Hi, a rental firm wants a robot it can send out for a few weeks at a time, to shops that pick parts from trays and load machines. It's a six-axis collaborative arm with a 3D camera and a parallel gripper, about 4,000 a year. Reach is 1300 mm and payload 12.5 kg, tools included. The gripper should pick parts up to 2 kg and 45 mm wide. The two big joints should do 100°/s and the others 150°/s, with every joint able to go a full turn each way. It should return to a taught point within 0.1 mm and feel what the tool presses on, up to about 80 N. With camera and gripper, keep it under 42 kg so that two people can lift it.

These units get hard use: new programs every week, coolant splash, knocks in the van. So IP54, and the yard's own people should swap a damaged joint within two hours with hand tools. If power goes, the arm must stay up; a drop of 30 mm at the tool is the most I'd accept. People work beside it, so one electronic fault must still end in a stop.

It bolts down with four M8 on a 170 mm circle, plus two 8 mm pins. The tool flange is ISO 9409-1-50-4-M6, with an eight-pin M8 socket beside it giving 24 V at 1 A. Our control box supplies 48 V, 350 W typical, and cuts it on a stop. We buy the camera (2 kg, 226 x 81 x 168 mm, two M6 threads 104 mm apart, 24 V and USB on its own cables) and the gripper (0.9 kg, 75 mm across, 100.5 mm long, 50 mm opening, 130 N, fingers not included). We're a machining and assembly firm: we can't cut gears or wind motors, and the fitters have no time to shim units by hand.

The designer's answer:

**What 12.5 kg at 1.3 m asks of the joints**

Links of 612.7 and 571.55 mm, plus 116.55 mm from the last bend to the flange, reach 1300.8 mm. At that reach 12.5 kg alone is 12.5 × 9.81 × 1.3 = 159 N m at the shoulder. With the arm's own weight I estimate just under 281 N m there and 132 N m at the elbow.

I place the payload as 3.3 kg of tools, 2.6 kg between the fingers (153 mm past the flange) and 6.6 kg on the flange. At wrist 1 that gives at most 9.81 × (6.6 × 0.167 + 2.6 × 0.295 + 3.3 × 0.3) = 28 N m, plus the wrist's own links.

**Six drives in three sizes**

| Choice | Alternative | Why it loses |
|---|---|---|
| Three joint sizes: two large, one medium, three small | One large size throughout | Its bought gear, bearing and motor weigh 4.0 kg, against 1.7 and 0.8 kg. Four more large sets add 12 kg, so the arm passes 42 kg |
| Strain wave gear, 100:1 | Planetary gear | One arcminute of backlash moves the tool 1300 × 0.00029 = 0.38 mm |
| Toothed joints held by V clamps, base to elbow | Outside bolt flange | M6 heads outside the 151 mm barrel make it about 175 mm across, with many more screws to undo |
| Wires along each joint's axis | Loop outside | One turn round the barrel takes 474 mm of slack, which snags |

The upper arm runs 176 mm beside the base axis, and the forearm steps back 136.7 mm. The two tubes then pass with 39.7 mm between them.

**Torque and speed**

| Joint | Motor, lasting | Joint, lasting / peak | Speed |
|---|---|---|---|
| Base, shoulder | 3.5 N m | 281 / 330 N m | 120°/s |
| Elbow | 1.75 N m | 140 / 150 N m | 180°/s |
| Wrists | 0.5 N m | 40 / 54 N m | 180°/s |

The gear is taken at 80%: 3.5 × 100 × 0.8 = 280 N m. The motors turn at 2000 rpm in the large joints and 3000 rpm in the rest.

From the output inward come flange, crossed roller bearing, gear, seal, front bearing, motor, rear bearing, brake, encoders, board and cap. The roller bearing (142 x 22 mm in the large size) carries all the tilt, so the gear sees only torque. A wave spring under the rear bearing takes up the length tolerances, so nobody shims. Both encoder rings slide on ground seats; the fitter sets them with a gauge and locks them. One ring reads the output itself, because 0.1 mm at full reach is only 0.077 mrad.

**Staying up without power**

A spring lifts a pin into a six-armed wheel on each rotor; a 2 W solenoid holds it clear in service. The wheel slips between friction washers at 5, 2.5 and 0.8 N m. The shoulder needs 281/100 = 2.8 N m and the elbow 1.3 N m.

The rotor may turn a sixth of a turn before it is caught, which is 0.6° at the joint. With the arm stretched, shoulder, elbow and wrist 1 add up: 0.0105 × (1454 + 841 + 270) = 27 mm at the fingers, plus any slip. The wheels slip until the fall is used up, by 15.3 × 2.8/2.2 + 8.8 × 1.3/1.2 + 2.8 × 0.28/0.52 = 30.5 mm more. More arms alone would shorten both, but the large wheel would need 14, and their gaps leave the pin only 5 mm. At 2000 rpm these pass in 5/8.3 = 0.6 ms. To rise 1 mm in that time the 6 g pin needs 0.006 × 2 × 0.001/0.0006² = 33 N, far more than a 2 W solenoid can hold down, so it would skip and the arm would fall on. Six arms leave 3.5 ms and ask for 1 N.

A second pin opposite the first gets round this. With seven arms on the large wheels and five on the others it stands half a gap further on, and free turn and slip together would come to 34.8 × 6/14 + 18.3 × 6/10 + 4.3 × 6/10 = 28 mm. With the fingers at their furthest, 295 mm from wrist 1, it is 29 mm, and the fall while the pin rises comes on top, so arm count and slip torque have to be worked out again. Its place on rear plate and board, its current and its wires have to be worked out, and a test must then show the drop itself.

Taking a cap off to free a brake would be too slow if someone is trapped. So the caps of base, shoulder and elbow each have a rubber button over the brake pin, sunk against knocks and sealed in its hole. Pressed 3 mm while a helper holds the arm, it pushes the pin out of the wheel. The second pin will need a button of its own, pressed together with the first, because either pin alone stops the wheel.

**Joints that come apart on site**

Five connections have sixteen face teeth, a pin that lets them mate only one way, and two half clamps with two M5 screws. The medium clamps' screws get 4 N m, at which each pulls 4/(0.2 × 0.005) = 4 kN. The 30° flanks turn that into about π × 4/tan 38.5° = 16 kN along the axis, with friction at 0.15. The large clamps' screws get 8 N m, for π × 8/tan 38.5° = 32 kN.

The wrists can't use this clamp. A 14 mm deep bar inside their 90 mm diameter leaves a throat of about 22 mm radius, and the output's screw heads reach 26.5 mm. They get a sleeve with six radial M4 screws, unevenly spaced so that they also fit one way.

**The two tubes**

The upper tube is 110 mm across with a 3 mm wall, the forearm 84 mm with 2 mm. Both are bored at the ends for a bonded lap. At those thinned ends 330 N m gives 330,000/22,190 = 15 MPa, and 150 N m gives 150,000/7,880 = 19 MPa.

**Wires through a full turn**

A 48 V pair and a twisted data pair run from board to board through the hollow shafts. Each is held by a grommet on one side of the joint and a tie on the other, so a turn becomes twist. I allow 2000° a metre for the thicker power wires and 2500° for the wrists', which asks 180 and 145 mm. Their shortest free lengths are 215 and 152 mm. An 8 A fuse on the elbow's board guards the wrists.

Each drive board has a second controller that can cut gate drivers and solenoid by itself.

**Feeling and seeing at the tool**

A 7075 disc with four spokes, 7 x 8.5 mm, carries strain gauges behind the flange. The flange's rim stands 0.2 mm off the housing, and lands on it before a hard tilting knock can bend the spokes.

The camera sits on a 19 mm bracket between flange and gripper. Its rear block ends 69 mm behind the flange face, and wrist 2's barrel starts at 71.55 mm, so the last joint turns all round with 2.5 mm to spare over the barrel, but little more than 1 mm over the edge of its cap.

**Materials and processes at 4,000 a year**

| Pieces | Material | Process and what it asks |
|---|---|---|
| Housings, elbow bend | A356 | Gravity cast on sand cores, because the hollow is wider than its mouth; bores machined |
| Foot, upper arm ends | A356 | Gravity cast, turned; draft on the foot's cavity and pockets |
| Arm tubes | 6063-T6 | Drawn tube, bored and pinned |
| Output flanges, tool flange, sensor body | 7075-T6 | Turned, then milled or drilled |
| Fingers | 7075-T6 | Extruded profile, sawn and milled |
| Clamp halves | 6061-T6 | Bar, bent in T4, aged to T6, grooved on the lathe |
| Forearm end, tool housing, bracket, coupling | 6061-T6 | Turned or milled |
| Rear plates | A380 | Cast, turned |
| Rotor shafts, cable tubes | C45 | Turned; tubes and the shafts' seal lands hardened, journals ground |
| Brake wheels | C45 | Blanked, hardened |
| Caps | PC-ABS | Moulded, parted along the slanted rim |
| Brake buttons | NBR | Moulded |
| Gaskets, wear rings, flat rings | Foam, PTFE, NBR | Cut from sheet or tube |
| Boards | FR4 | Machine assembled |

Gear sets, bearings, motors, seals, solenoids, encoder rings, camera and gripper are bought.

**Assembly and repair**

Each joint is built and tested alone on the bench. The tubes are bonded to their ends in a jig and pinned before the glue sets. The arm then goes together from the foot upward; each link's wires are tied while it is open and fed through the shaft as it is mated. A flat ring covers each connection once it is screwed up; plugs, caps and brake buttons follow, then gripper and camera.

For a swap, the cap comes off, the plugs are pulled and any cable tie in the housing is cut; in a wrist the contacts also come out of the power plug. Then the flat rings at both ends of the joint are rolled aside, in a wrist the slit rings under them are taken off, and two clamp screws or six wrist screws are undone at each.

**Check against the brief**

| Target | Verdict |
|---|---|
| Reach 1300 mm | Met, 1300.8 mm |
| Payload 12.5 kg | To be tested: the shoulder has no reserve over its lasting torque |
| Parts of 2 kg, 45 mm | Met for dry parts: 2 × 0.2 × 130/(9.81 × 2) = 2.6 kg with a safety of 2; opens 50 mm. Missed for parts wet with coolant: a friction of 0.1 leaves 1.3 kg, so the fingers need jaws shaped to the part |
| 100 and 150°/s | Motors give 120 and 180. Missed at full stretch and load: 350 W × 0.8/281 N m = 57°/s at the shoulder, and 350 × 0.8/132 = 122°/s at the elbow. 100°/s asks at least 281 × 1.745/0.8 = 613 W: can the buyer's box give that during a lift? The plugs and wires up to the shoulder must then bear 613/48 = 13 A, plus what the boards and the other joints draw |
| Full turn each way | Missed at the elbow, about ±160°, where the folded forearm meets the shoulder. A full turn asks for a forearm that passes clear beside it, so a wider, heavier arm: will ±160° do for the buyer? The shoulder needs a pedestal that the arm can swing past, and wrist 2 needs the camera held clear of wrist 1. Met for the other three in a clear pose, with enough slack in the camera's own cables and limits kept by the controller |
| 0.1 mm return | To be tested |
| Feel 80 N | To be tested |
| Under 42 kg | Met, 36.8 kg with tools |
| IP54 | To be tested |
| Coolant splash | Missed by the foam gaskets, bands and seals: they are EPDM, which oil in coolant swells, and must become NBR foam |
| Knocks in the van | Not shown: a case and a folded pose have to be designed, then drop-tested |
| Joint swap in two hours | To be tested |
| Drop under 30 mm | Missed: 27 mm at the fingers, plus 30.5 mm of slip |
| Stop after one fault | To be tested |
| People beside it | Not shown: the forces of a blow or pinch must be measured, and the speeds set by them |
| 48 V, 350 W typical | To be tested |
| Foot, flange, tool socket | Met in size and hole pattern; the socket's 24 V at 1 A is to be tested, once its leads, laid out for 0.6 A, are sized for it |

Trade-offs, and what they leave open:
- All 9.2 kg of free payload hung at the fingers would add 6.6 × 9.81 × 0.153 = 10 N m and ask about 290 N m of the shoulder, over its lasting torque but under its peak. This gripper holds only 2.6 kg, but another tool could ask it: how far out will the buyer's loads hang? If that far, the shoulder needs a stronger gear and motor.
- At the base, full tilt and peak twist together can push the teeth apart with nearly 20 kN, and 4 N m on the clamp's screws would hold only 16. At their 8 N m the clamp holds 32, but each head then presses 8000/33 = 242 MPa on aluminium that yields at about 276. Until a proof test shows that it bears this, the base accelerates gently at full stretch.
- The wrists' wires are wear parts, and their life needs a bench test.
- A wrist's brake can be freed by hand only with its cap off, too slow for a hand caught between camera and wrist. The wrists need buttons too. Their place has to be worked out with the elbow's travel, because wrist 1's cap is what swings into the base joint when the elbow folds too far.

- The controller must keep the camera off wrist 1.

Still open, and not yet in the model that follows:
- Holding up release: the second brake pin in each joint, with its wheel and its button; the wrists' brake buttons; NBR foam for gaskets, bands and seals; jaws shaped to the part; tool socket leads sized for 1 A; the case and folded pose for the van.
- Waiting for the buyer's answer: lifting power, elbow travel, how far out loads hang.

design.py (build123d, millimetres) builds the pieces and their assembly, and ends with product, the parts list, where each made piece names the folder of its shop programs. Its other words: bodies: what moves as one, the first standing still; joins: how the copies of a body hold; joints: a tree, each at 0 in the pose drawn; stops: copies that meet at the end of a range; couples: gears, screws, belts and cables; springs: their two ends; order: each copy with the way it comes from, and how far; show: about six seconds of the product at work; stands: false if it is held, hung or bolted down; mounted: what a wall, door or bench holds; beside: lies by the product; yearly: how many are made in a year; spec: the ratings, loads, sizes and flows of such a product; drives: what moves each axis; tools: tool points with their payload; harnesses: wires and cables with their ends, holds and runs, cut to length; tolerances: datums, sizes and fits that matter, by piece. Part 1 of 3:

FILE: design.py
"""Six-axis collaborative arm, 1300 mm reach and 12.5 kg payload, with a 3D camera and a parallel gripper.

A joint's own frame has its origin where barrel and branch cross, +z toward the cap, -z toward the output and +x along the branch.
A connection's frame lies in the middle of its flat ring, +z toward the toothed or spigoted side.
The tool's frame lies on the flange face, +z toward the fingers and +y toward the camera.
"""
import math
from functools import cache
from typing import NamedTuple

from build123d import *


# ---------------------------------------------------------------- axes
SHOULDER_HEIGHT, UPPER_ARM, FOREARM = 180.7, 612.7, 571.55
SHOULDER_OFFSET, ELBOW_OFFSET, WRIST_OFFSET = 176, 136.7, 174.15
WRIST_1_OFFSET = WRIST_OFFSET - SHOULDER_OFFSET + ELBOW_OFFSET
WRIST_2_OFFSET, FLANGE_OFFSET = 119.85, 116.55
POSE = (-36.4, -70, 112.2, -36.3, 65.5, -8)
TRAVEL, RATIO = 360, 100
PAYLOAD, TOOLS_KG = 12.5, 3.3  # the arm's rating, and what camera, bracket and gripper take of it
HAND_KG = 2.6  # the hand's own rating: 130 N on two bare fingers, a friction of 0.2 and a safety of 2

# ---------------------------------------------------------------- fasteners and fits
PITCH = {2: 0.4, 3: 0.5, 4: 0.7, 5: 0.8, 6: 1.0, 8: 1.25}
CLEARANCE = {2: 2.4, 3: 3.4, 4: 4.5, 5: 5.5, 6: 6.6, 8: 9}
HEAD = {3: 5.5, 4: 7, 5: 8.5, 6: 10, 8: 13}  # ISO 4762
KEY = {3: 2.5, 4: 3, 5: 4, 6: 5, 8: 6}
LEAD, SLIP, BOND, PRESS = 0.5, 0.02, 0.05, 0.01  # lead-in chamfer; a side, the play of a pilot and of a bonded seat, and the grip of an N7 bearing seat
TIGHT, SEAL_GRIP = 0.006, 0.1  # a side, the grip of a k5 journal or m6 dowel and of a lip seal's jacket
SEAL_CONE, FRONT_SHOULDER = 30, 1.2  # the cone that opens a rotor seal's lip as the shaft goes in, and the bearing's shoulder that it starts from
CLOSE = 0.01  # a side, the play of the H6 seats that centre gear, rear plate, floating bearing and encoder rings
CAST_FILLET, BOSS_FILLET = 2, 0.8
EDGE = 0.4  # the break on cut edges that a hand meets
PIN, PIN_LENGTH, PIN_SEAT, PIN_HOLE = 3, 8, 3.5, 3.1  # ISO 2338 m6 locating pins


def polar(radius, angle):
    return radius * math.cos(math.radians(angle)), radius * math.sin(math.radians(angle))


def tan(angle):
    return math.tan(math.radians(angle))


def evenly(count, first=0):
    return tuple(first + 360 * k / count for k in range(count))


class Blend(tuple):
    """A rounded corner of a turned profile."""

    def __new__(cls, r, z, radius):
        corner = super().__new__(cls, (r, z))
        corner.radius = radius
        return corner


class Screws(NamedTuple):
    """A ring of screws."""
    size: int
    length: float
    circle: float
    angles: tuple

    @property
    def points(self):
        return [polar(self.circle / 2, a) for a in self.angles]

    def at(self, z, from_below=False):
        return [Pos(x, y, z) * Rot(180 * from_below, 0, 0) for x, y in self.points]


# ---------------------------------------------------------------- connections
FLANK = 30  # of face teeth, V lips and clamps
TEETH, KEY_TOOTH, TOOTH_LENGTH = 16, 2, 7  # the first tooth is wider, and marks the joint's zero
KEY_RELIEF = 0.3  # the wide tooth's flanks stand clear of their pocket, so that the fifteen like teeth alone seat the joint
KEY_POCKET = KEY_TOOTH + 2 * KEY_RELIEF / math.sin(math.radians(FLANK))
KEY_ANGLE, KEY_INSET, KEY_DEPTH = 180 + 180 / TEETH, 5.5, 5  # a pin between two teeth keeps a wrongly turned joint 4 mm off, so that no clamp goes on
TOOTH_FLOOR, TOOTH_TIP, POCKET_FACE, POCKET_ROOT = 1.2, -1.0, 0.9, -1.5
V_TIP, V_STEP = 2.7, 3  # half width at the tip, and height, of the two lips
V_ROOT = V_TIP + V_STEP * tan(FLANK)
CLAMP_BAR, CLAMP_GAP, CLAMP_SEAT, CLAMP_SCREW_OUT, CLAMP_THREAD, CLAMP_POCKET = 14, 1.2, 8, 6, 13, 9.2
RING_PLAY, RING_GRIP, CLAMP_PLAY = 0.3, 0.7, 0.5
WEAR_BARB, FOAM, SLIDE_RING_SLIT = 0.4, 3, 2
BAND_SEAT, BAND_FREE, BAND_WIDTH = 1, 1.5, 4  # the foam band under a clamp, squeezed and free
LIP_BORE, LIP_R, LIP_END, LIP_THROAT = 37.5, 41.5, 6.5, 34  # the wrist's screwed connections
LIP_SCREW_SUNK, LIP_SINK, LIP_THREAD = 0.3, 9.56, 7.5
LIP_RUN_OUT, SPIGOT_BORE = 1.5, 27  # pitches of core hole beyond that thread, and the spigot's inner radius: the drill's point stays in the wall
LIP_ANGLES = (30, 90, 150, 210, 270, 340)  # uneven, so that a wrist joint fits one way only

# ---------------------------------------------------------------- all joints
GASKET, BEAD, CAP_DRAFT, SCOOP_R, CAP_SEAT = 2, 3, 4, 4, 2.5  # the cap seats on its standoffs, and squeezes its foam gasket by a third
SPACER, BOARD, HEX, STUD = 15, 1.6, 5.5, 5
GROMMET_R, GROMMET_LIP, POWER_X, DATA_X, DATA_PAIR = 6, 0.8, -2, 2.5, 1.3  # the grommet in each board, and its two holes
BRAKE_ANGLE, BRAKE_STROKE, BRAKE_CLEAR = 245, 2.5, 0.4
BRAKE_HEAD, BRAKE_HEAD_LENGTH, BRAKE_STEM, BRAKE_SPRING = 10, 5.5, 4, 6
BUTTON_SINK, BUTTON_POCKET, BUTTON_HOLE, BUTTON_PLAY = 3.5, 10, 8, 0.5  # the brake button's seat under the cap's crown, the radii of its pocket and hole, and its way to the raised pin
STAR_ARMS, STAR_ARM, STAR, STAR_RISE = 6, 4, 2, 1.5
STAR_FLARE, STAR_ROOT, STAR_CORNER = 20, 10, 1  # an arm widens from its tip into a round root, and bears the pin's blow at full speed
WASHER, DISC_CONE = 1, 0.3  # what is left of a disc spring's cone when it is fitted
CIRCLIP = {30: (28.6, 1.5, 3.5), 25: (23.9, 1.2, 3), 20: (19, 1.2, 2.6)}  # DIN 471: groove, thickness and width by shaft
SOLENOID_FOOT, SOLENOID_LOW, SOLENOID_TOP = 2, 4.5, 22.5
SOLENOID_HOLES = ((3, -10.5), (3, 10.5))
# Both encoder rings slide on ground seats. A gauge that stands on the board's spacers sets each to its reader's gap within 0.02, and its screw then locks it.
OUTPUT_READER, OUTPUT_GAP, OUTPUT_ROOM = 1, 0.4, 0.6  # the reader's height, its gap, and the ring's travel each way for a chain of 0.5 at worst
MOTOR_READER, MOTOR_GAP, MOTOR_ROOM = 1.2, 0.5, 0.4  # likewise, for a chain of 0.39 at worst
OUTPUT_FACE, MOTOR_FACE = SPACER - OUTPUT_READER - OUTPUT_GAP, SPACER - MOTOR_READER - MOTOR_GAP
SHAFT_END, TUBE_END, SET_LEVELS, SET_TURN = 9.5, 13.5, (11.6, 7.9), -15  # above the rear plate; the two set screws, and the key's way past the spacers
PRELOAD_ROOM, PRELOAD_FREE, PRELOAD_WIDTH, PRELOAD_LIP = 1, 1.7, 2.5, 1.3  # the wave spring under the rear bearing takes up a chain of 0.24 at worst
PLATE_SPIGOT, PLATE_PIN_ANGLE = 3, 160
TIE_LENGTH, TIE_WIDTH, TIE_BRIDGE, SEAT_TIE_Y = 18, 6, 4, -12  # a tie mount, and where its pad stands on the stator's seat
SET_SCREW, TUBE_STEP, MOTOR_TRACK, NONIUS_INSET = 3, 0.3, 3.2, 3.75  # the output's reader stands this far inside its ring's edge
TUBE_ROOM = 2  # between the cable tube and the rotor shaft's bore
WIRE_WAY, LEAD_NOTCH = 46, 12  # widths of the wire ways in the board, 10 less in the plate, and in the stator seat
PLATE_ANGLES = (25, 115, 205, 280)  # uneven, so that the rear plate fits one way only


class Discs(NamedTuple):
    """A nest of disc springs of the ball bearing series, whose force hardly changes near flat."""
    count: int
    outside: float
    bore: float
    thick: float
    cone: float


class JointSize:
    """The sizes of one joint module, and the levels along its axis that follow from them. Bearings and seals: bore, outside, width.
    Lip wall: the wall that carries the branch's lip. Cam: the bore of the wave generator's bearing. Preload: the wave spring's waves and thickness.
    Tracks: outer radii of the output's and the motor's encoder ring. Plugs: where their sockets' mouths stand on the board."""

    def __init__(self, **sizes):
        vars(self).update(sizes)
        self.z_mouth = -self.out + self.band / 2
        self.z_race = self.z_mouth + 0.5
        self.z_ring = self.z_mouth + 3
        self.z_seat = self.z_ring + self.race_width
        self.z_cup = self.z_race + self.race_web
        self.z_web = self.z_cup + self.cup_length
        self.z_spline = self.z_web - self.spline_width
        self.z_front = self.z_web + self.seal[2] + 1
        self.z_lip = self.z_front + self.front[2]
        self.z_floor = self.z_lip + 1
        self.z_stack = self.z_floor + 1 + self.coil
        self.z_plate = self.z_stack + self.stack + self.coil + 2
        self.z_deck = self.z_plate + self.plate
        self.z_star = self.z_deck + STAR_RISE
        self.z_discs = self.z_star - DISC_CONE - self.discs.count * self.discs.thick
        self.z_washer = self.z_discs - WASHER
        self.z_rear = self.z_washer - self.rear[2]
        self.z_clip = self.z_star + STAR + WASHER
        self.z_board = self.z_deck + SPACER
        self.z_flange = -self.out + (TOOTH_FLOOR if self.v_tip else 0.5)
        self.z_foam = self.z_mouth - CLAMP_PLAY if self.v_tip else self.z_ring - self.wear_ring - self.foam_seal
        self.seat_r = self.stator_r + max(self.wall, 4.5)
        self.front_r, self.rear_r = self.front[0] / 2 + TIGHT, self.rear[0] / 2 + TIGHT
        self.land_r, self.shoulder_r = min(self.seal[0] / 2, self.nose_r - CLOSE), self.front[0] / 2 + FRONT_SHOULDER
        self.z_land = self.z_front - (self.land_r - self.shoulder_r) / tan(SEAL_CONE)
        groove, self.clip, self.clip_width = CIRCLIP[self.rear[0]]
        self.groove_r = groove / 2
        self.plate_pin = Pos(*polar(self.plate_screws.circle / 2, PLATE_PIN_ANGLE), self.z_plate)
        self.tie = Rot(0, 0, math.degrees(math.asin(SEAT_TIE_Y / self.seat_r))) * Pos(self.seat_r + 0.3, 0, self.z_plate - TIE_LENGTH / 2 - 1) * Rot(0, 90, 0)
        self.cap_seats = [self.z_board + BOARD + length + CAP_SEAT for length in self.standoffs]
        self.brake = Rot(0, 0, BRAKE_ANGLE) * Pos(self.pin_r, 0, self.z_deck)
        self.z_button = self.crown + polar(self.pin_r, BRAKE_ANGLE)[0] * tan(self.crown_angle) - BUTTON_SINK
        self.button = Pos(*polar(self.pin_r, BRAKE_ANGLE), self.z_button)
        self.rim_plane = Plane((0, 0, self.rim)).rotated((0, -self.rim_angle, 0))
        self.crown_plane = Plane((0, 0, self.crown)).rotated((0, -self.crown_angle, 0))


LARGE = JointSize(
    name="Large", r=75.5, out=88, branch=88, band=14, blend=16, rim=56, rim_angle=20, crown=90, crown_angle=7, crown_edge=12,
    cap_screws=Screws(3, 6, 130, evenly(6, 30)),
    wall=5, lip_wall=5, case_wall=8, cap_wall=2.5, flat_ring=1.3, v_tip=62, wear_ring=1.5, foam_seal=3, standoffs=(25, 20, 12, 12, 20, 25),
    race_r=71, race_width=22, race_pitch=52.5, race_web=10, race_screws=Screws(5, 25, 131, evenly(12, 15)),
    gear=32, cup_r=41, cup_length=41.5, boss=(26, 54, 4), cup_screws=Screws(8, 12, 40, evenly(8, 22.5)),
    spline_r=55, spline_width=14, spline_screws=Screws(5, 25, 100, evenly(12)), flange_screws=Screws(6, 16, 84, evenly(10)),
    cam=58.9, nose_r=24, generator_web=6, generator_screws=Screws(4, 12, 37, evenly(4, 45)), preload=(5, 0.6),
    seal=(45, 65, 7), front=(40, 62, 12), rear=(30, 47, 9), tube_seal=(20, 26, 4), tube_wall=1.5,
    stator_r=52, gap_r=34, rotor_bore_r=18, stack=28, coil=6,
    plate=7.5, plate_r=69, plate_screws=Screws(4, 16, 113, PLATE_ANGLES), discs=Discs(6, 46.5, 30.5, 0.6, 0.9), pin_r=42, tracks=(28, 34.7),
    board_edge=50, shaft_plug=-26, branch_plug=(50, -15), data_plugs=(18, -4), motor_plug=(45.5, 24), brake_plug=(8, -28), power_pair=2.8)
MEDIUM = JointSize(
    name="Medium", r=57.5, out=70, branch=65, band=13, blend=11, rim=38.5, rim_angle=22, crown=63, crown_angle=9, crown_edge=8,
    cap_screws=Screws(3, 6, 97, evenly(4, 45)),
    wall=4, lip_wall=8, case_wall=7.5, cap_wall=2.3, flat_ring=1.3, v_tip=44, wear_ring=1.5, foam_seal=3, standoffs=(16, 6, 6, 16),
    race_r=54, race_width=18, race_pitch=40.5, race_web=7, race_screws=Screws(4, 20, 99, evenly(12, 15)),
    gear=25, cup_r=32, cup_length=32, boss=(20, 41, 3.5), cup_screws=Screws(6, 10, 30, evenly(8, 22.5)),
    spline_r=42.5, spline_width=10, spline_screws=Screws(4, 16, 75, evenly(12)), flange_screws=Screws(5, 12, 58, evenly(10)),
    cam=45.2, nose_r=18.5, generator_web=4, generator_screws=Screws(3, 8, 29.5, evenly(4, 45)), preload=(4, 0.5),
    seal=(35, 45, 4), front=(30, 42, 7), rear=(25, 37, 7), tube_seal=(16, 22, 3), tube_wall=1,
    stator_r=41, gap_r=28, rotor_bore_r=14, stack=18, coil=5,
    plate=6, plate_r=52.5, plate_screws=Screws(3, 12, 90, PLATE_ANGLES), discs=Discs(5, 39.6, 25.5, 0.5, 0.8), pin_r=32, tracks=(17.25, 24.5),
    board_edge=33, shaft_plug=-22, branch_plug=(33, -19.5), data_plugs=(16, -9.5), motor_plug=(33, 21), brake_plug=(8, -19), power_pair=2.8)
SMALL = JointSize(
    name="Small", r=45, out=60, branch=WRIST_2_OFFSET - 60, band=10, blend=9, rim=30, rim_angle=22, crown=55, crown_angle=6, crown_edge=7,
    cap_screws=Screws(3, 6, 71, evenly(3, 60)),
    wall=3.5, lip_wall=3.5, case_wall=5, cap_wall=2, flat_ring=2, v_tip=None, wear_ring=0.5, foam_seal=1.5, standoffs=(10, 5, 10),
    race_r=42, race_width=13, race_pitch=31.5, race_web=6, race_screws=Screws(3, 16, 77, evenly(8, 22.5)),
    gear=20, cup_r=25.5, cup_length=27, boss=(16, 33, 3), cup_screws=Screws(5, 8, 24, evenly(8, 22.5)),
    spline_r=35, spline_width=7.5, spline_screws=Screws(3, 12, 62, evenly(12)), flange_screws=Screws(4, 10, 46, evenly(6)),
    cam=35.6, nose_r=15, generator_web=3, generator_screws=Screws(3, 6, 24, evenly(4, 45)), preload=(4, 0.4),
    seal=(30, 38, 4), front=(25, 37, 7), rear=(20, 32, 7), tube_seal=(12, 18, 3), tube_wall=1,
    stator_r=30, gap_r=19, rotor_bore_r=11.5, stack=14, coil=4,
    plate=5, plate_r=39.5, plate_screws=Screws(3, 12, 67, PLATE_ANGLES), discs=Discs(2, 36.6, 20.4, 0.5, 0.8), pin_r=29, tracks=(15, 22),
    board_edge=21, shaft_plug=-13, branch_plug=(-13, -10), data_plugs=(13, -19.5), motor_plug=(21, 19.5), brake_plug=(5.5, -17), power_pair=2.2)
SIZES = (LARGE, LARGE, MEDIUM, SMALL, SMALL, SMALL)
LONG_BRANCH = WRIST_1_OFFSET - SMALL.out  # of the wrist 2 housing

# ---------------------------------------------------------------- foot
FOOT_R, FOOT_SKIRT, FOOT_NECK, FOOT_BLEND, FOOT_POCKET_EDGE = 95, 21, 5, 25, 3
FOOT_POCKET_Z, FOOT_POCKET_R, FOOT_POCKET_FLARE = 25, 7.7, 56  # a pocket seats an M8 cap screw on its ISO 7092 washer
FOOT_BOLTS, FOOT_BOLT_HOLE = Screws(8, 40, 170, evenly(4, 45)), 8.5
FOOT_PINS = Screws(8, 10, 170, (0, 180))  # two pin seats
FOOT_RING_Z = SHOULDER_HEIGHT - LARGE.out
FOOT_ROOM_R, FOOT_ROOM_TOP, COVER_R, COVER_Z, COVER = 70, 79, 79, 4, 1.5
COVER_SCREWS = Screws(3, 6, 149, evenly(4, 22.5))
SOCKET_Y, SOCKET_Z, SOCKET_THREAD, SOCKET_TAIL, SOCKET_FACE = 83, 40, 20, 14, 38  # the spot face takes a 25 mm box spanner
EARTH, EARTH_FACE, EARTH_THREAD, EARTH_LUG = Pos(0, 73.5, 11) * Rot(180, 0, 0), 10, 9, 0.8

# ---------------------------------------------------------------- links
UPPER_R, FORE_R = 55, 42
UPPER_WALL, FORE_WALL, TUBE_SEAT, LAP = 3, 2, 0.5, 26  # the tubes are bored at each end for a bonded lap
SHOULDER_END, ELBOW_END, WRIST_END = 29, 17, 16  # from the middle of the flat ring to the tube
CONE_BLEND, CONE_NECK = 5, 3
TUBE_PIN = 4  # from a tube's end to the pin that clocks and earths it
BEND_IN, BEND_RING, BEND_COLLAR, BEND_NOSE = ELBOW_OFFSET - MEDIUM.out, 68.5, 83, 100
BEND_WALL = 6.5  # behind the bend's V lip, which is fed through it as the casting freezes
BEND_TIE_ANGLE, BEND_PAD = 60, 0.8  # the bend's tie mount lies in straight view through its throat
UPPER_TUBE = UPPER_ARM - LARGE.branch - SHOULDER_END - MEDIUM.branch - ELBOW_END
FORE_TUBE = FOREARM - BEND_NOSE - SMALL.branch - WRIST_END

# ---------------------------------------------------------------- tool end: the flange is ISO 9409-1-50-4-M6
ISO_R, ISO_BOSS, ISO_RECESS_R, ISO_RECESS, ISO_PIN, ISO_THREAD = 31.5, 6.5, 15.75, 6.2, 6, 9
ISO_SCREWS = Screws(6, 18, 50, evenly(4, 45))
TOOL_RING_Z, TOOL_FRONT, TOOL_EDGE = SMALL.out - FLANGE_OFFSET, -14, 2.5
TOOL_GAP = 0.2  # the overload stop: the flange's rim lands on the housing at 75 to 135 N m of tilt, and the sensor's spokes yield at 180
SENSOR_R, SENSOR_BACK, SENSOR_FRONT, SENSOR_HUB, SENSOR_RIM, SPOKE, TOOL_WEB = 36, -23, -14.5, 15, 25, 7, -27
SENSOR_SCREWS, HUB_SCREWS = Screws(4, 12, 60, evenly(6, 30)), Screws(5, 16, 19, evenly(6))
TOOL_BOARD_SCREWS, TOOL_BOARD_R, TOOL_SPACER = Screws(3, 6, 58, evenly(3, 60)), 33, 6
TOOL_SOCKET_X, TOOL_SOCKET_Z, TOOL_SOCKET_FACE, TOOL_SOCKET_TAIL, TOOL_SOCKET_NOSE = 43.5, -42, 14, 10, 9
GAUGE_LEAD_Y, TOOL_PLUGS, TOOL_TIE = -21, (-8, 16, 15, -10), (-19, 8.7)  # mouths of the tool board's four plugs, and its tie mount

# ---------------------------------------------------------------- camera, gripper and calibration plate
BRACKET_R, BRACKET_BACK, BRACKET_SEAT, BRACKET_FRONT, BRACKET_WELL = 43.5, -5, 8, 14, 76
BRACKET_ROOT, BRACKET_CORNER = 7, 1  # radii along its arm and at its ears
BRACKET_ARM, BRACKET_EARS, BRACKET_EAR, CAMERA_SCREW_X, CAMERA_PIN_X, DOWEL, DOWEL_HOLE = 30, 60, 10, 52, 42, 20, 6.1
CAMERA_AT = (-32, 166, -26)
CAMERA_HALF, CAMERA_BAR, CAMERA_HEIGHT, CAMERA_EDGE, CAMERA_FACET, SEAM = 113, 42, 81, 2.5, 4, 0.8
CAMERA_PLAN = ((-CAMERA_HALF, 0), (CAMERA_HALF, 0), (CAMERA_HALF, 110), (98, 125), (10, 112), (-96, 112), (-CAMERA_HALF, 90))
CAMERA_GROOVES, GROOVE_FIRST, GROOVE_PITCH, GROOVE_WIDTH, GROOVE_DEPTH = 15, -103, 8.3, 5.5, 16
IMAGER_R, PROJECTOR_R, CAMERA_CHIN, CAMERA_STUD = 13, 17, 50, Pos(-4, -15, 0) * Rot(180, 0, 0)
IMAGER, PROJECTOR = Pos(-77, -21, 112), Pos(10, -21, 112) * Rot(0, -8.4, 0) * Pos(54, 0, 0)
CAMERA_SOCKETS = [Pos(82, y, z) * Rot(180, 0, 0) for y, z in ((-48, 14), (-69, 0))]  # 24 V and USB 3, in the rear face
CAMERA_TIES = [Pos(20, socket.position.Y, 0) * Rot(180, 0, 0) for socket in CAMERA_SOCKETS]
GRIPPER_R, GRIPPER_Z, GRIPPER, GRIPPER_FLAT, GRIPPER_FLANGE, GRIPPER_PILOT = 37.5, 17, 100.5, 30, 17, 12.5
GRIPPER_SCREWS = Screws(5, 25, 62, (30, 150, 210, 330))
STROKE, FINGER_WIDTH, FINGER_TAB, FINGER_FOOT, PINION_R, RACK_END = 25, 18.5, 19, 5, 9, 31
FINGER_OUTLINE = ((-10, 0), (12, 0), (12, 19), (6, 27), (6, 45.5), (0, 45.5), (0, 25), (6, 16), (6, FINGER_FOOT), (-10, FINGER_FOOT))
RACK_HOLES = ((-15.5, -14.5), (-6.5, -14.5), (2.5, -14.5))
FINGER_HOLES, FINGER_GUSSET, FINGER_GRIP, FINGER_TIP = RACK_HOLES[1:], ((-14, -10), (-4, -10), (6, 10)), 35.5, 1.2
PLATE_AT, PLATE_SIDE, PLATE_THICK = (486, -469), 300, 10

BACK_HALF = Plane.XZ.rotated((0, 0, 180))
DOWN, UP = (Align.CENTER, Align.CENTER, Align.MAX), (Align.CENTER, Align.CENTER, Align.MIN)


# ================================================================ shared features
def half_section(points, plane=Plane.XZ, cast=()):
    """The sketch of a turned piece, from its (radius, height) corners; blends and those numbered as cast are rounded."""
    with BuildSketch(plane) as section:
        Polygon(*dict.fromkeys(points), align=None)
        for corner in [Blend(*points[k], CAST_FILLET) for k in cast] + [p for p in points if isinstance(p, Blend)]:
            fillet(section.vertices().sort_by_distance((*corner, 0))[0], corner.radius)
    return section.sketch


def band(r0, r1, z0, z1):
    return [(r0, z0), (r1, z0), (r1, z1), (r0, z1)]


def make_turned(points):
    with BuildPart() as piece:
        revolve(half_section(points), Axis.Z)
    return piece.part


def drill(places, diameter, depth):
    with Locations(*places):
        Cylinder(diameter / 2, depth, align=DOWN, mode=Mode.SUBTRACT)


def tap(places, size, depth, run_out=2):
    """Blind threads, with the core hole deeper by the run-out, in pitches."""
    drill(places, size, depth)
    drill(places, size - PITCH[size], depth + run_out * PITCH[size])


def ream(places, diameter, depth):
    drill(places, diameter, depth)
    drill(places, diameter - 0.2, depth + 1)


def thread_depth(screws, grip):
    return screws.length - grip + 2 * PITCH[screws.size]


def branch_plane(distance):
    return Plane((distance, 0, 0), (0, 0, 1), (1, 0, 0))


def radial(radius):
    """Where the six countersunk screws of a wrist connection stand."""
    return [Rot(0, 0, a) * Pos(radius, 0, 0) * Rot(0, 90, 0) for a in LIP_ANGLES]


def key_seat(j):
    """The key pin's seat in the toothed side."""
    return Pos(*polar(j.v_tip - KEY_INSET, KEY_ANGLE), TOOTH_FLOOR) * Rot(180, 0, 0)


def key_hole(j):
    return Pos(*polar(j.v_tip - KEY_INSET, KEY_ANGLE), POCKET_FACE)


@cache
def vees(j, key_flat):
    """The radial vees that a clamped connection's teeth and pockets share. The first is wider by a flat."""
    half = (TOOTH_FLOOR - POCKET_ROOT) / tan(FLANK)
    with BuildPart() as prisms:
        for angle, flat in zip(evenly(TEETH), [key_flat] + [0] * (TEETH - 1)):
            root = [(-flat / 2, POCKET_ROOT), (flat / 2, POCKET_ROOT)] if flat else [(0, POCKET_ROOT)]
            with BuildSketch(Plane.YZ.rotated((0, 0, angle)).offset(j.v_tip - 12)):
                Polygon(*root, (half + flat / 2, TOOTH_FLOOR), (-half - flat / 2, TOOTH_FLOOR), align=None)
            extrude(amount=14)
    return prisms.part


@cache
def face_teeth(j):
    with BuildPart() as teeth:
        revolve(half_section(band(j.v_tip - TOOTH_LENGTH, j.v_tip, TOOTH_TIP, TOOTH_FLOOR)), Axis.Z)
        add(vees(j, KEY_TOOTH), mode=Mode.INTERSECT)
    return teeth.part


def add_teeth(j, place=Location()):
    add(place * face_teeth(j))
    ream([place * key_seat(j)], PIN, PIN_SEAT)


def cut_pockets(j, place):
    add(place * vees(j, KEY_POCKET), mode=Mode.SUBTRACT)
    drill([place * key_hole(j)], CLEARANCE[PIN], KEY_DEPTH)


def throat(j):
    return j.v_tip - 9 if j.v_tip else LIP_THROAT


def toothed_lip(j, z=0):
    return [(j.v_tip, z + TOOTH_FLOOR), (j.v_tip, z + V_TIP), (j.v_tip - V_STEP, z + V_ROOT)]


def socket_lip(j, z=0):
    """The side of a connection that receives a joint, from its shoulder round to its throat: a V lip, or a sleeve for radial screws."""
    back = z - j.band / 2
    if j.v_tip:
        return [(j.v_tip - V_STEP, back), (j.v_tip - V_STEP, z - V_ROOT), (j.v_tip, z - V_TIP), (j.v_tip, z + POCKET_FACE), (throat(j), z + POCKET_FACE)]
    return [(LIP_R, back), (LIP_R, z + LIP_END), (LIP_BORE + LEAD, z + LIP_END), (LIP_BORE, z + LIP_END - LEAD), (LIP_BORE, back), (throat(j), back)]


def spigot(z=0):
    """The side of a screwed connection that enters the sleeve."""
    return [(LIP_BORE - SLIP - LEAD, z - SMALL.band / 2), (LIP_BORE - SLIP, z - SMALL.band / 2 + LEAD)]


def countersink_sleeve(place):
    drill([place * p for p in radial(LIP_R - 1)], CLEARANCE[4], LIP_R - LIP_BORE)
    with Locations(*[place * p for p in radial(LIP_R - LIP_SINK / 2 + 2)]):
        Cone(2, LIP_SINK / 2 + 1, LIP_SINK / 2 - 1, align=UP, mode=Mode.SUBTRACT)


# ================================================================ joint housing and cap
@cache
def housing_skin(j):
    """Barrel and branch with their blend, longer than any housing."""
    with BuildPart() as skin:
        Cylinder(j.r, 4 * j.r, rotation=(0, 0, 180))
        with BuildSketch(branch_plane(0)):
            Circle(j.r - 0.3)
        extrude(amount=2.5 * j.r)
        fillet([e for e in skin.edges() if e.geom_type not in (GeomType.LINE, GeomType.CIRCLE)], j.blend)
    return skin.part


def gear_bore(j):
    """From the mouth inward: seats of roller bearing, circular spline, lip seal and front bearing."""
    seal, front = j.seal[1] / 2, j.front[1] / 2 - PRESS
    return [(j.race_r + LEAD, j.z_mouth), (j.race_r, j.z_mouth + LEAD), (j.race_r, j.z_seat), (j.spline_r + LEAD, j.z_seat),
            (j.spline_r + LEAD, j.z_web - 3.5), (j.spline_r, j.z_web - 3), (j.spline_r, j.z_web), (seal + LEAD, j.z_web), (seal, j.z_web + LEAD),
            (seal, j.z_front - 0.5), (j.front[1] / 2 + LEAD, j.z_front - LEAD), (front, j.z_front), (front, j.z_lip), (front - 1.5, j.z_lip), (front - 1.5, j.z_floor)]


def wear_groove(j):
    return band(j.race_r - 1, j.race_r + WEAR_BARB + 0.1, j.z_ring - j.wear_ring - 0.2, j.z_ring)


def stator_bore(j):
    """The stack's seat, and under it the room for the end windings."""
    return [(j.stator_r + LEAD, j.z_plate), (j.stator_r, j.z_plate - LEAD), (j.stator_r, j.z_stack), (j.stator_r - 1.5, j.z_stack), (j.stator_r - 1.5, j.z_floor)]


def tie_pad():
    with BuildPart() as pad:
        Box(TIE_LENGTH + 1, TIE_WIDTH + 2, 2.5, align=DOWN)
    return pad.part


def housing_outside(j, branch, stock):
    with BuildPart() as outside:
        add(housing_skin(j))
        split(bisect_by=Plane.XY.offset(j.z_mouth - stock))
        split(bisect_by=branch_plane(branch - j.band / 2 + stock), keep=Keep.BOTTOM)
        split(bisect_by=j.rim_plane.offset(stock - GASKET), keep=Keep.BOTTOM)
    return outside.part


def branch_room(j, branch, z_deck):
    """It is cored right down to the gear case, a cone over circular spline and roller bearing: an even ring that one riser feeds, with no lump under the branch."""
    case = lambda z: (j.spline_r + j.case_wall + (j.race_r - j.spline_r) * (z_deck - z) / (z_deck - j.z_seat), z)
    gear_case = half_section([(0, 0), case(0), case(-j.r), (0, -j.r)], BACK_HALF)
    with BuildPart() as room:
        with BuildSketch(branch_plane(0)):
            Circle(j.r - j.wall - 0.5)
        extrude(amount=branch - j.band / 2 - j.lip_wall)
        revolve(gear_case, Axis.Z, mode=Mode.SUBTRACT)
        cone = room.faces().filter_by(GeomType.CONE)[0]
        fillet([e for e in cone.edges() if e.center().X > 1 and e.geom_type != GeomType.CIRCLE], CAST_FILLET)
        with BuildPart():
            with BuildSketch(branch_plane(0)):
                Circle(throat(j))
            extrude(amount=branch)
            revolve(gear_case, Axis.Z, mode=Mode.SUBTRACT)
    return room.part


def housing_body(j, branch, stock=0):
    """The cast shape: the hollow skin, and in it the gear case that carries the stator's seat."""
    inside, z_deck = j.r - j.wall, j.z_web + j.wall + 1
    hub, ring = j.seal[1] / 2 + 3.5, j.spline_screws.circle / 2 - max(j.spline_screws.size, 4)
    pocket, floor = j.stator_r - 1.5 - 0.8 * stock, j.z_floor + stock
    with BuildPart() as body:
        add(housing_outside(j, branch, stock))
        add(branch_room(j, branch, z_deck), mode=Mode.SUBTRACT)
        revolve(half_section(band(0, inside, z_deck, 2 * j.r), BACK_HALF, [1]), Axis.Z, mode=Mode.SUBTRACT)  # the barrel's room
        seat = [(0, z_deck - 1), (j.seat_r + 2.5, z_deck - 1), (j.seat_r + 2.5, z_deck), (j.seat_r, z_deck), (j.seat_r, j.z_plate + stock), (0, j.z_plate + stock)]
        revolve(half_section(seat, BACK_HALF, [3]), Axis.Z)  # the stator's seat, five bosses and a tie mount's pad
        with Locations(*j.plate_screws.at(z_deck), j.plate_pin * Pos(0, 0, z_deck - j.z_plate)):
            Cylinder(j.plate_screws.size + 0.5, j.z_plate + stock - z_deck, align=UP)
        add(j.tie * tie_pad())
        revolve(half_section([(0, floor), (hub, floor), (hub + 0.5, z_deck + 2), (ring - 0.5, z_deck + 2), (ring, floor), (pocket, floor),
                              (pocket, j.z_plate + stock), (0, j.z_plate + stock)], cast=[2, 3] if j.v_tip else []), Axis.Z, mode=Mode.SUBTRACT)
        with Locations((j.stator_r + j.wall / 2, 0, j.z_plate - j.coil - 3)):  # way for the motor leads
            Box(j.wall + 6, LEAD_NOTCH, j.coil + 6, align=UP, mode=Mode.SUBTRACT)
    return body.part


def branch_lip(j):
    back = -j.band / 2 - 2
    return [(socket_lip(j)[0][0], back), *socket_lip(j), (throat(j), back)]


def race_grip(j):
    return j.race_width - j.race_screws.size - 0.3


def make_housing(j, branch=None):
    mouth = branch_plane(branch or j.branch).location
    with BuildPart() as housing:
        add(housing_body(j, branch or j.branch))
        add(mouth * make_turned(branch_lip(j)))
        revolve(half_section([(0, j.z_mouth), *gear_bore(j), (0, j.z_floor)]), Axis.Z, mode=Mode.SUBTRACT)
        revolve(half_section([(0, j.z_plate), *stator_bore(j), (0, j.z_floor)]), Axis.Z, mode=Mode.SUBTRACT)
        tap(j.race_screws.at(j.z_seat, True), j.race_screws.size, thread_depth(j.race_screws, race_grip(j)))
        tap(j.spline_screws.at(j.z_web, True), j.spline_screws.size, thread_depth(j.spline_screws, j.spline_width))
        tap(j.plate_screws.at(j.z_plate), j.plate_screws.size, thread_depth(j.plate_screws, j.plate))
        drill([j.plate_pin], PIN, PIN_SEAT + 1)
        revolve(half_section(wear_groove(j)), Axis.Z, mode=Mode.SUBTRACT)
        if j.v_tip:
            cut_pockets(j, mouth)
        else:
            countersink_sleeve(mouth)
    return housing.part


def dome(j, wall):
    """The cap's outside, or with a wall its inside: a cone under a slanted crown with a round edge."""
    low = j.rim - j.r * tan(j.rim_angle) - 4
    with BuildPart() as body:
        with Locations((0, 0, low)):
            Cone(j.r - wall, j.r - wall - 100 * tan(CAP_DRAFT), 100, align=UP)
        split(bisect_by=j.crown_plane.offset(-wall), keep=Keep.BOTTOM)
        fillet(body.faces().sort_by(Axis.Z)[-1].edges(), j.crown_edge - wall)
    return body.part


def scoops(j, wall):
    """The open pockets for the cap screws, or with a wall the bosses behind them."""
    with BuildPart() as pockets:
        for angle, z in zip(j.cap_screws.angles, j.cap_seats):
            with BuildSketch(Plane.XY.offset(z - CAP_SEAT * bool(wall)).rotated((0, 0, angle))):
                with Locations((j.cap_screws.circle / 2 + 6, 0)):
                    SlotCenterToCenter(12, 2 * (SCOOP_R + wall))
            extrude(amount=20, taper=-3)
    return pockets.part


def button_pocket(j, wall):
    """The sunk seat of the brake button, or with a wall the boss behind it."""
    with BuildPart() as pocket:
        with Locations(j.button * Pos(0, 0, -wall)):
            Cone(BUTTON_POCKET + wall, BUTTON_POCKET + wall + 20 * tan(3), 20, align=UP)
    return pocket.part


@cache
def cap_outside(j):
    with BuildPart() as outside:
        Cone(j.r + 1.4, j.r + 0.2, 100, align=UP)
        split(bisect_by=j.rim_plane.offset(BEAD), keep=Keep.BOTTOM)
        add(dome(j, 0))
        split(bisect_by=j.rim_plane)
        add(scoops(j, 0), mode=Mode.SUBTRACT)
        if j.v_tip:  # the wrists have no brake button
            add(button_pocket(j, 0), mode=Mode.SUBTRACT)
    return outside.part


@cache
def cap_inside(j):
    with BuildPart() as inside:
        add(dome(j, j.cap_wall))
        add(scoops(j, j.cap_wall), mode=Mode.SUBTRACT)
        fillet(inside.edges(Select.NEW).sort_by(Axis.Z), BOSS_FILLET)
        if j.v_tip:
            add(button_pocket(j, j.cap_wall), mode=Mode.SUBTRACT)
            with Locations(j.button):
                Cylinder(BUTTON_HOLE, j.cap_wall + 1, align=DOWN)
        with Locations(*[(*p, z) for p, z in zip(j.cap_screws.points, j.cap_seats)]):
            Cylinder(CLEARANCE[3] / 2, CAP_SEAT + 1, align=DOWN)
    return inside.part


def make_cap(j):
    with BuildPart() as cap:
        add(cap_outside(j))
        add(cap_inside(j), mode=Mode.SUBTRACT)
    return cap.part


def make_brake_button(j):
    """It snaps into the cap's hole. A thin cone carries its plunger, which ends just over the raised brake pin."""
    under, low = -j.cap_wall, j.z_deck + SOLENOID_TOP + 1.5 + BRAKE_STROKE + BUTTON_PLAY - j.z_button
    neck = BUTTON_HOLE + SEAL_GRIP
    return make_turned([(0, low), (4.5, low), (4.5, 0.8), (7, 0), (7, under - 1), (BUTTON_HOLE, under - 1), (BUTTON_HOLE + 0.5, under), (neck, under), (neck, 0),
                        (9.2, 0), (9.2, 0.8), (7, 0.8), (4.5, 1.6), (0, 1.6)])


def gasket_ovals(j):
    return [(r / math.cos(math.radians(j.rim_angle)), r) for r in (j.r, j.r - j.wall)]


def make_gasket(j):
    outer, inner = gasket_ovals(j)
    with BuildPart() as gasket:
        with BuildSketch():
            Ellipse(*outer)
            Ellipse(*inner, mode=Mode.SUBTRACT)
        extrude(amount=FOAM)
    return gasket.part


# ================================================================ inside a joint: made pieces
def tube_r(j):
    return j.tube_seal[0] / 2


def flange_profile(j):
    tube, hub, z_stop = tube_r(j), tube_r(j) + 2.5 - CLOSE, j.z_flange + 1.5
    if j.v_tip:
        rim = [*toothed_lip(j, -j.out), (j.v_tip - V_STEP, j.z_race)]
    else:
        rim = [(SPIGOT_BORE, j.z_flange), (SPIGOT_BORE, -j.out - j.band / 2), *spigot(-j.out), (LIP_BORE - SLIP, j.z_race)]
    return [(tube - j.tube_wall + 1, j.z_flange), *rim, (hub, j.z_race), (hub, j.z_race + 2.5), (hub - LEAD, j.z_race + 3), (tube + SLIP + LEAD, j.z_race + 3),
            (tube + SLIP, j.z_race + 2.5), (tube + SLIP, z_stop), (tube - j.tube_wall, z_stop), (tube - j.tube_wall, j.z_flange + 1)]


def make_output_flange(j):
    with BuildPart() as flange:
        revolve(half_section(flange_profile(j)), Axis.Z)
        drill(j.flange_screws.at(j.z_race), CLEARANCE[j.flange_screws.size], j.z_race - j.z_flange)
        if j.v_tip:
            add_teeth(j, Pos(0, 0, -j.out))
        else:
            tap([Pos(0, 0, -j.out) * p for p in radial(LIP_BORE)], 4, LIP_THREAD, LIP_RUN_OUT)
    return flange.part


def cable_tube_profile(j):
    """Ground all along, for the flange and the lip seal; the output's encoder ring slides on the step at its end."""
    r, bore, z0, step, z1 = tube_r(j), tube_r(j) - j.tube_wall, j.z_flange + 1.5, j.z_deck + SHAFT_END, j.z_deck + TUBE_END
    seat = r - TUBE_STEP
    return [(bore, z0), (r - 0.3, z0), (r, z0 + 0.8), (r, step), (seat, step), (seat, z1 - 0.5), (seat - 0.15, z1), (bore + 0.15, z1), (bore, z1 - 0.5)]


def make_cable_tube(j):
    return make_turned(cable_tube_profile(j))


def shaft_profile(j, groove=True):
    """The nose that centres the wave generator, then falling steps: seal land, front bearing, rotor, and rear bearing with brake and encoder. The circlip lies on its loaded flank."""
    bore, pocket, nose, rear, top = tube_r(j) + TUBE_ROOM, j.tube_seal[1] / 2, j.nose_r - CLOSE, j.rear_r, j.z_deck + SHAFT_END
    step = lambda r, z0, z1: [(r, z0), (r, z1 - 0.3), (r - 0.3, z1)]
    clip = band(rear, j.groove_r, j.z_clip - 0.1, j.z_clip + j.clip) if groove else []
    head = [*step(nose, j.z_spline + LEAD, j.z_web - 0.5), (j.land_r + LEAD, j.z_web - 0.5), (j.land_r, j.z_web)]
    if j.land_r == nose:  # in a wrist, nose and seal land are one ground diameter
        head = head[:1]
    return [(pocket + 0.3, j.z_spline), (nose - LEAD, j.z_spline), *head, (j.land_r, j.z_land), (j.shoulder_r, j.z_front),
            *step(j.front_r, j.z_front, j.z_stack), *step(j.rotor_bore_r - SLIP, j.z_stack, j.z_rear), (rear, j.z_rear), *clip,
            *step(rear, j.z_rear, top)[1:], (bore, top), (bore, j.z_spline + j.tube_seal[2]), (pocket, j.z_spline + j.tube_seal[2]), (pocket, j.z_spline + 0.5)]


def make_rotor_shaft(j):
    with BuildPart() as shaft:
        revolve(half_section(shaft_profile(j)), Axis.Z)
        tap(j.generator_screws.at(j.z_spline, True), j.generator_screws.size, thread_depth(j.generator_screws, j.generator_web))
    return shaft.part


def plate_profile(j):
    seat, pilot, room, floor = j.rear[1] / 2 + CLOSE, j.stator_r - CLOSE, j.discs.outside / 2 + 1.5, j.z_rear - PRELOAD_ROOM
    lip, low, tip = seat - PRELOAD_WIDTH - 0.3, floor - PRELOAD_LIP, j.z_plate - PLATE_SPIGOT
    return [(lip, low), (seat + 2.2, low), (seat + 2.4, tip), (pilot - 0.3, tip), (pilot, tip + 0.3), (pilot, j.z_plate),
            (j.plate_r, j.z_plate), (j.plate_r - 0.3, j.z_deck), (room, j.z_deck), (room, j.z_washer), (seat + LEAD, j.z_washer), (seat, j.z_washer - LEAD),
            (seat, floor), (lip, floor)]


def winding_room(j):
    """The cast recess over the end windings, which leaves the spigot standing round them."""
    inner, outer, low, top = j.rear[1] / 2 + 2.9, j.stator_r - 1.2, j.z_plate - PLATE_SPIGOT - 2.5, j.z_plate - 1
    return [(inner, low), (outer, low), Blend(outer - 0.5, top, BOSS_FILLET), Blend(inner + 0.5, top, BOSS_FILLET)]


def solenoid_screws(j):
    return [j.brake * Pos(x, y, 0) for x, y in SOLENOID_HOLES]


def plate_wire_way(j):
    with BuildPart() as way:
        with BuildSketch(Plane.XY.offset(j.z_plate - 1)):
            with Locations((j.seat_r + 15, 0)):
                RectangleRounded(30, WIRE_WAY - 10, 3)
        extrude(amount=j.plate + 2, taper=-3)
    return way.part


def make_rear_plate(j):
    with BuildPart() as plate:
        revolve(half_section(plate_profile(j)), Axis.Z)
        revolve(half_section(winding_room(j)), Axis.Z, mode=Mode.SUBTRACT)
        add(plate_wire_way(j), mode=Mode.SUBTRACT)
        drill([j.plate_pin * Pos(0, 0, j.plate)], PIN_HOLE, j.plate)
        drill(j.plate_screws.at(j.z_deck), CLEARANCE[j.plate_screws.size], j.plate)
        drill(j.cap_screws.at(j.z_deck) + solenoid_screws(j), 3, j.plate + PLATE_SPIGOT)
        drill([j.brake], BRAKE_HEAD, j.plate + PLATE_SPIGOT)
    return plate.part


def star_outline(j):
    """Corners of the star wheel, each with its radius. Its hub just covers the disc springs, so that it strikes the pin lightly."""
    root, tip, half = math.ceil(j.discs.outside / 2) + 1, j.pin_r - BRAKE_STEM / 2 - BRAKE_CLEAR, STAR_ARM / 2
    foot = half + (tip - root) * tan(STAR_FLARE)
    arm = ((root, -foot, STAR_ROOT), (tip, -half, STAR_CORNER), (tip, half, STAR_CORNER), (root, foot, STAR_ROOT))
    return [(*tuple(Vector(x, y).rotate(Axis.Z, a))[:2], radius) for a in evenly(STAR_ARMS) for x, y, radius in arm]


def make_star_wheel(j):
    with BuildPart() as star:
        with BuildSketch() as outline:
            Polygon(*[p[:2] for p in star_outline(j)], align=None)
            fillet(outline.vertices().group_by(SortBy.DISTANCE)[0], STAR_ROOT)
            fillet(outline.vertices().group_by(SortBy.DISTANCE)[-1], STAR_CORNER)
            Circle(j.rear[0] / 2 + 0.1, mode=Mode.SUBTRACT)
        extrude(amount=STAR)
    return star.part


def make_drive_board(j):
    with BuildPart() as board:
        with BuildSketch():
            Circle(j.plate_r)
            Circle(GROMMET_R, mode=Mode.SUBTRACT)
            with Locations((j.board_edge + 20, 0)):
                RectangleRounded(40, WIRE_WAY, 3, mode=Mode.SUBTRACT)
            with Locations(Rot(0, 0, BRAKE_ANGLE) * Pos(j.pin_r + 18, 0)):
                RectangleRounded(50, 14, 1, mode=Mode.SUBTRACT)
            with Locations(*j.cap_screws.points):
                Circle(1.6, mode=Mode.SUBTRACT)
        extrude(amount=BOARD)
    return board.part


# ================================================================ inside a joint: bought units
def raceway(j, side):
    """The V groove that the crossed rollers run in; the rollers are drawn with the inner race."""
    r, z, half = j.race_pitch + 0.02 * side, j.z_ring + j.race_width / 2 + 1, j.race_width / 4
    return [(r + 0.3 * side, z - half), (r, z - half), (r + half, z), (r, z + half), (r + 0.3 * side, z + half)]


def make_outer_race(j):
    r = j.race_r - CLOSE
    with BuildPart() as race:
        revolve(half_section([(j.race_pitch + 0.32, j.z_ring), *raceway(j, 1), (j.race_pitch + 0.32, j.z_seat), (r - LEAD, j.z_seat), (r, j.z_seat - LEAD), (r, j.z_ring)]), Axis.Z)
        drill(j.race_screws.at(j.z_ring, True), CLEARANCE[j.race_screws.size], j.race_width)
        drill(j.race_screws.at(j.z_ring, True), HEAD[j.race_screws.size] + 0.5, j.race_width - race_grip(j))
    return race.part


def make_inner_race(j):
    tube, boss, pocket = tube_r(j), j.boss[0] / 2 - CLOSE, j.cup_r + 1.5
    with BuildPart() as race:
        revolve(half_section([(j.race_pitch - 0.32, j.z_race), *raceway(j, -1), (j.race_pitch - 0.32, j.z_seat - 0.5), (pocket, j.z_seat - 0.5), (pocket, j.z_cup),
                              (boss, j.z_cup), (boss, j.z_cup + 1.7), (boss - 0.3, j.z_cup + 2), (tube + 0.5, j.z_cup + 2), (tube + 0.5, j.z_race + 3.5), (tube + 2.5, j.z_race + 3.5),
                              (tube + 2.5, j.z_race + LEAD), (tube + 3, j.z_race)]), Axis.Z)
        for screws in (j.cup_screws, j.flange_screws):
            drill(screws.at(j.z_cup), screws.size, j.race_web)
    return race.part


def make_circular_spline(j):
    r = j.spline_r - CLOSE
    with BuildPart() as spline:
        revolve(half_section([*band(j.cup_r + 0.55, r, j.z_spline, j.z_web - LEAD)[:3], (r - LEAD, j.z_web), (j.cup_r + 0.55, j.z_web)]), Axis.Z)
        drill(j.spline_screws.at(j.z_web), CLEARANCE[j.spline_screws.size], j.spline_width)
    return spline.part

def make_flexspline(j):
    bore, boss, z_boss, top = j.boss[0] / 2, j.boss[1] / 2, j.z_cup + j.boss[2], j.z_web - 0.5
    with BuildPart() as cup:
        revolve(half_section([(bore, j.z_cup), (boss, j.z_cup), (boss, j.z_cup + 1.5), (j.cup_r - 1, j.z_cup + 1.5), (j.cup_r, j.z_cup + 2.5), (j.cup_r, j.z_spline),
                              (j.cup_r + 0.5, j.z_spline), (j.cup_r + 0.5, top), (j.cup_r - 0.6, top), (j.cup_r - 0.6, j.z_cup + 2.8), (j.cup_r - 1.3, j.z_cup + 2.1),
                              (boss, j.z_cup + 2.1), (boss, z_boss), (bore, z_boss)]), Axis.Z)
        drill(j.cup_screws.at(z_boss), CLEARANCE[j.cup_screws.size], j.boss[2])
    return cup.part


def make_wave_generator(j):
    """The cam carries its bearing over the whole width and sits on the shaft's nose. Its web lies beyond the bearing, inside the flexspline."""
    r, cam, bore, low, top = j.cup_r - 0.65, j.cam / 2, j.tube_seal[1] / 2, j.z_spline - j.generator_web, j.z_web - 0.5
    with BuildPart() as generator:
        revolve(half_section([(bore, low), (cam, low), (cam, j.z_spline), (r, j.z_spline), (r, top), (j.nose_r + LEAD, top), (j.nose_r, top - LEAD),
                              (j.nose_r, j.z_spline), (bore, j.z_spline)]), Axis.Z)
        for z in (j.z_spline, top - 1):
            revolve(half_section(band(cam + 1.2, r - 1.2, z, z + 1)), Axis.Z, mode=Mode.SUBTRACT)
        drill(j.generator_screws.at(j.z_spline), CLEARANCE[j.generator_screws.size], j.generator_web)
    return generator.part


def make_preload_spring(j):
    """A slit wave spring. With 250, 130 and 110 N it holds the rotor on its front bearing, against the wave generator's pull of 210, 120 and 55 N."""
    (waves, thick), middle = j.preload, (j.rear[1] - PRELOAD_WIDTH) / 2 - 0.2
    rise = PRELOAD_ROOM + 0.2 - thick
    with BuildPart() as spring:
        for angle in evenly(8 * waves)[1:]:
            with BuildSketch(Plane.XZ.rotated((0, 0, angle))):
                with Locations((middle, (thick + rise * (1 + math.sin(math.radians(waves * angle)))) / 2)):
                    Rectangle(PRELOAD_WIDTH, thick)
        loft()
    return spring.part


def make_bearing_ring(sizes, outer):
    bore, outside, width = sizes[0] / 2, sizes[1] / 2, sizes[2]
    part = bore + 0.32 * (outside - bore)
    seat, way, back = (outside, -1, part + 0.03) if outer else (bore, 1, part)
    return make_turned([(back, 0), (seat + 0.3 * way, 0), (seat, 0.3), (seat, width - 0.3), (seat + 0.3 * way, width), (back, width)])


def make_lip_seal(sizes):
    bore, outside, width = sizes[0] / 2, sizes[1] / 2 + SEAL_GRIP, sizes[2]
    return make_turned([(outside, 0), (outside, width - 0.3), (outside - 0.3, width), (bore + 0.8, width), (bore, 1), (bore, 0.4), (bore + 0.8, 0.4),
                        (bore + 1.4, width - 1), (outside - 1, width - 1), (outside - 1, 0)])


def make_stator(j):
    """Twelve wound teeth in a laminated yoke."""
    middle = (j.gap_r + j.stator_r - 2) / 2
    with BuildPart() as stator:
        revolve(half_section([(j.gap_r + 0.3, 0), (j.stator_r - BOND - LEAD, 0), (j.stator_r - BOND, LEAD), (j.stator_r - BOND, j.stack), (j.gap_r + 0.3, j.stack)]), Axis.Z)
        with BuildSketch(Plane.XY.offset(-j.coil)):
            with PolarLocations(middle, 12):
                Rectangle(j.stator_r - j.gap_r - 3.5, 0.48 * j.gap_r)
        extrude(amount=j.stack + 2 * j.coil)
    return stator.part


def make_rotor(j):
    """Ten magnets on a steel hub."""
    with BuildPart() as rotor:
        revolve(half_section([(j.rotor_bore_r, LEAD), (j.rotor_bore_r + LEAD, 0), *band(j.rotor_bore_r, j.gap_r - 0.3, 0, j.stack)[1:]]), Axis.Z)
        with PolarLocations(j.gap_r, 10):
            Box(5, 1.5, j.stack, align=UP, mode=Mode.SUBTRACT)
    return rotor.part


def make_brake_washer(j):
    return make_turned(band(j.rear[0] / 2 + 0.1, j.rear[0] / 2 + 0.16 * (j.rear[1] - j.rear[0]), 0, WASHER))


def make_disc_spring(j):
    """As it sits: the circlip holds it squeezed by about two thirds of its free cone."""
    _, outside, bore, thick, _ = j.discs
    return make_turned([(bore / 2, 0), (outside / 2, DISC_CONE), (outside / 2, DISC_CONE + thick), (bore / 2, thick)])


def make_circlip(j):
    r = j.groove_r
    with BuildPart() as clip:
        with BuildSketch():
            with Locations((-0.6, 0)):
                Circle(r + j.clip_width - 0.6)
            with Locations(*[(r + j.clip_width - 0.7, y) for y in (-2.5, 2.5)]):
                Circle(2)
                Circle(1, mode=Mode.SUBTRACT)
            Circle(r, mode=Mode.SUBTRACT)
            with Locations((r, 0)):
                Rectangle(12, 1.4, mode=Mode.SUBTRACT)
        extrude(amount=j.clip)
    return clip.part


def set_screws(j):
    """Where the set screws of the output's and the motor's encoder ring stand, over the rear plate."""
    return [Pos(-r - SET_SCREW, 0, z) * Rot(0, -90, 0) for r, z in zip((tube_r(j) - TUBE_STEP, j.rear_r), SET_LEVELS)]


def tap_for_set_screw(place):
    drill([place], 2, SET_SCREW + 1)
    drill([place * Rot(180, 0, 0)], CLEARANCE[2], 30)


def make_motor_encoder(j):
    """A track of 2 mm poles on an aluminium hub. Their field has died away long before the output's reader."""
    bore, track, hub, (output_screw, screw) = j.rear_r + CLOSE, j.tracks[1] - MOTOR_TRACK, j.z_clip + j.clip + MOTOR_ROOM - j.z_deck, set_screws(j)
    with BuildPart() as ring:
        revolve(half_section([(bore, hub + 0.3), (bore + 0.3, hub), (j.tracks[1], hub), (j.tracks[1], MOTOR_FACE), (track, MOTOR_FACE), (track, SHAFT_END), (bore, SHAFT_END)]), Axis.Z)
        tap_for_set_screw(screw)
        drill([output_screw * Rot(180, 0, 0)], 1.6, 30)  # the key's way to the output ring's screw
    return ring.part


def make_output_encoder(j):
    """A master and a nonius track on an aluminium hub."""
    bore = tube_r(j) - TUBE_STEP + CLOSE
    with BuildPart() as ring:
        revolve(half_section(band(bore, j.tracks[0], SHAFT_END + OUTPUT_ROOM, OUTPUT_FACE)), Axis.Z)
        tap_for_set_screw(set_screws(j)[0])
    return ring.part


def make_set_screw():
    with BuildPart() as screw:
        revolve(half_section([(0, -SET_SCREW), (0.75, -SET_SCREW), (1, 0.25 - SET_SCREW), (1, 0), (0, 0)]), Axis.Z)
        with BuildSketch():
            RegularPolygon(0.45, 6, major_radius=False)
        extrude(amount=-1.2, mode=Mode.SUBTRACT)
    return screw.part


def make_grommet(j):
    """It is slit, grips both pairs, and holds them clear of the turning tube's mouth."""
    r, lip = GROMMET_R, GROMMET_LIP
    with BuildPart() as grommet:
        revolve(half_section([(0, -lip), (r, -lip), (r + lip, -0.3), (r + lip, 0), (r, 0), (r, BOARD), (r + lip, BOARD), (r + lip, BOARD + lip), (0, BOARD + lip)]), Axis.Z)
        for x, pair in ((POWER_X, j.power_pair), (DATA_X, DATA_PAIR)):
            drill([Pos(x, 0, BOARD + lip)], pair, BOARD + 2 * lip)
    return grommet.part


def make_solenoid():
    leg, stop = BRAKE_HEAD / 2 + 0.5, STAR_RISE + STAR
    with BuildPart() as case:
        with BuildSketch(Plane.XZ):
            Polygon((leg, 0), (9.5, 0), (9.5, SOLENOID_TOP), (-6, SOLENOID_TOP), (-6, SOLENOID_LOW), (-1, SOLENOID_LOW), (-1, stop), (leg, stop), align=None)
        extrude(amount=6, both=True)
        with Locations((3.5, 0, 0)):
            Box(7, 27, SOLENOID_FOOT, align=UP)
        drill([Pos(0, 0, SOLENOID_FOOT)], BRAKE_HEAD + 0.8, SOLENOID_FOOT)
        drill([Pos(x, y, SOLENOID_FOOT) for x, y in SOLENOID_HOLES], CLEARANCE[3], SOLENOID_FOOT)
        drill([Pos(0, 0, SOLENOID_TOP)], BRAKE_STEM + 0.1, SOLENOID_TOP)
        drill([Pos(0, 0, SOLENOID_TOP)], 6.8, BRAKE_SPRING)
    return case.part


def make_brake_pin():
    """Its hardened head slides in the rear plate, which takes the star wheel's blow. The solenoid, or a finger on the button, pushes the head down under the wheel."""
    head, stem, top = BRAKE_HEAD / 2 - SLIP, BRAKE_STEM / 2, STAR_RISE + STAR - BRAKE_STROKE
    low = top - BRAKE_HEAD_LENGTH
    return make_turned([(0, low), (head - 0.3, low), (head, low + 0.3), (head, top), (stem, top), (stem, SOLENOID_TOP), (4, SOLENOID_TOP), (4, SOLENOID_TOP + 1.5), (0, SOLENOID_TOP + 1.5)])


def make_brake_spring():
    return make_turned(band(2.7, 3.2, 0, BRAKE_SPRING))


def make_standoff(length, stud=STUD):
    with BuildPart() as standoff:
        with BuildSketch():
            RegularPolygon(HEX / 2, 6, major_radius=False)
        extrude(amount=length)
        Cylinder(1.5, stud, align=DOWN)
        drill([Pos(0, 0, length)], 3, standoff_thread(length))
    return standoff.part


def standoff_thread(length):
    return min(length - 0.7, 6)
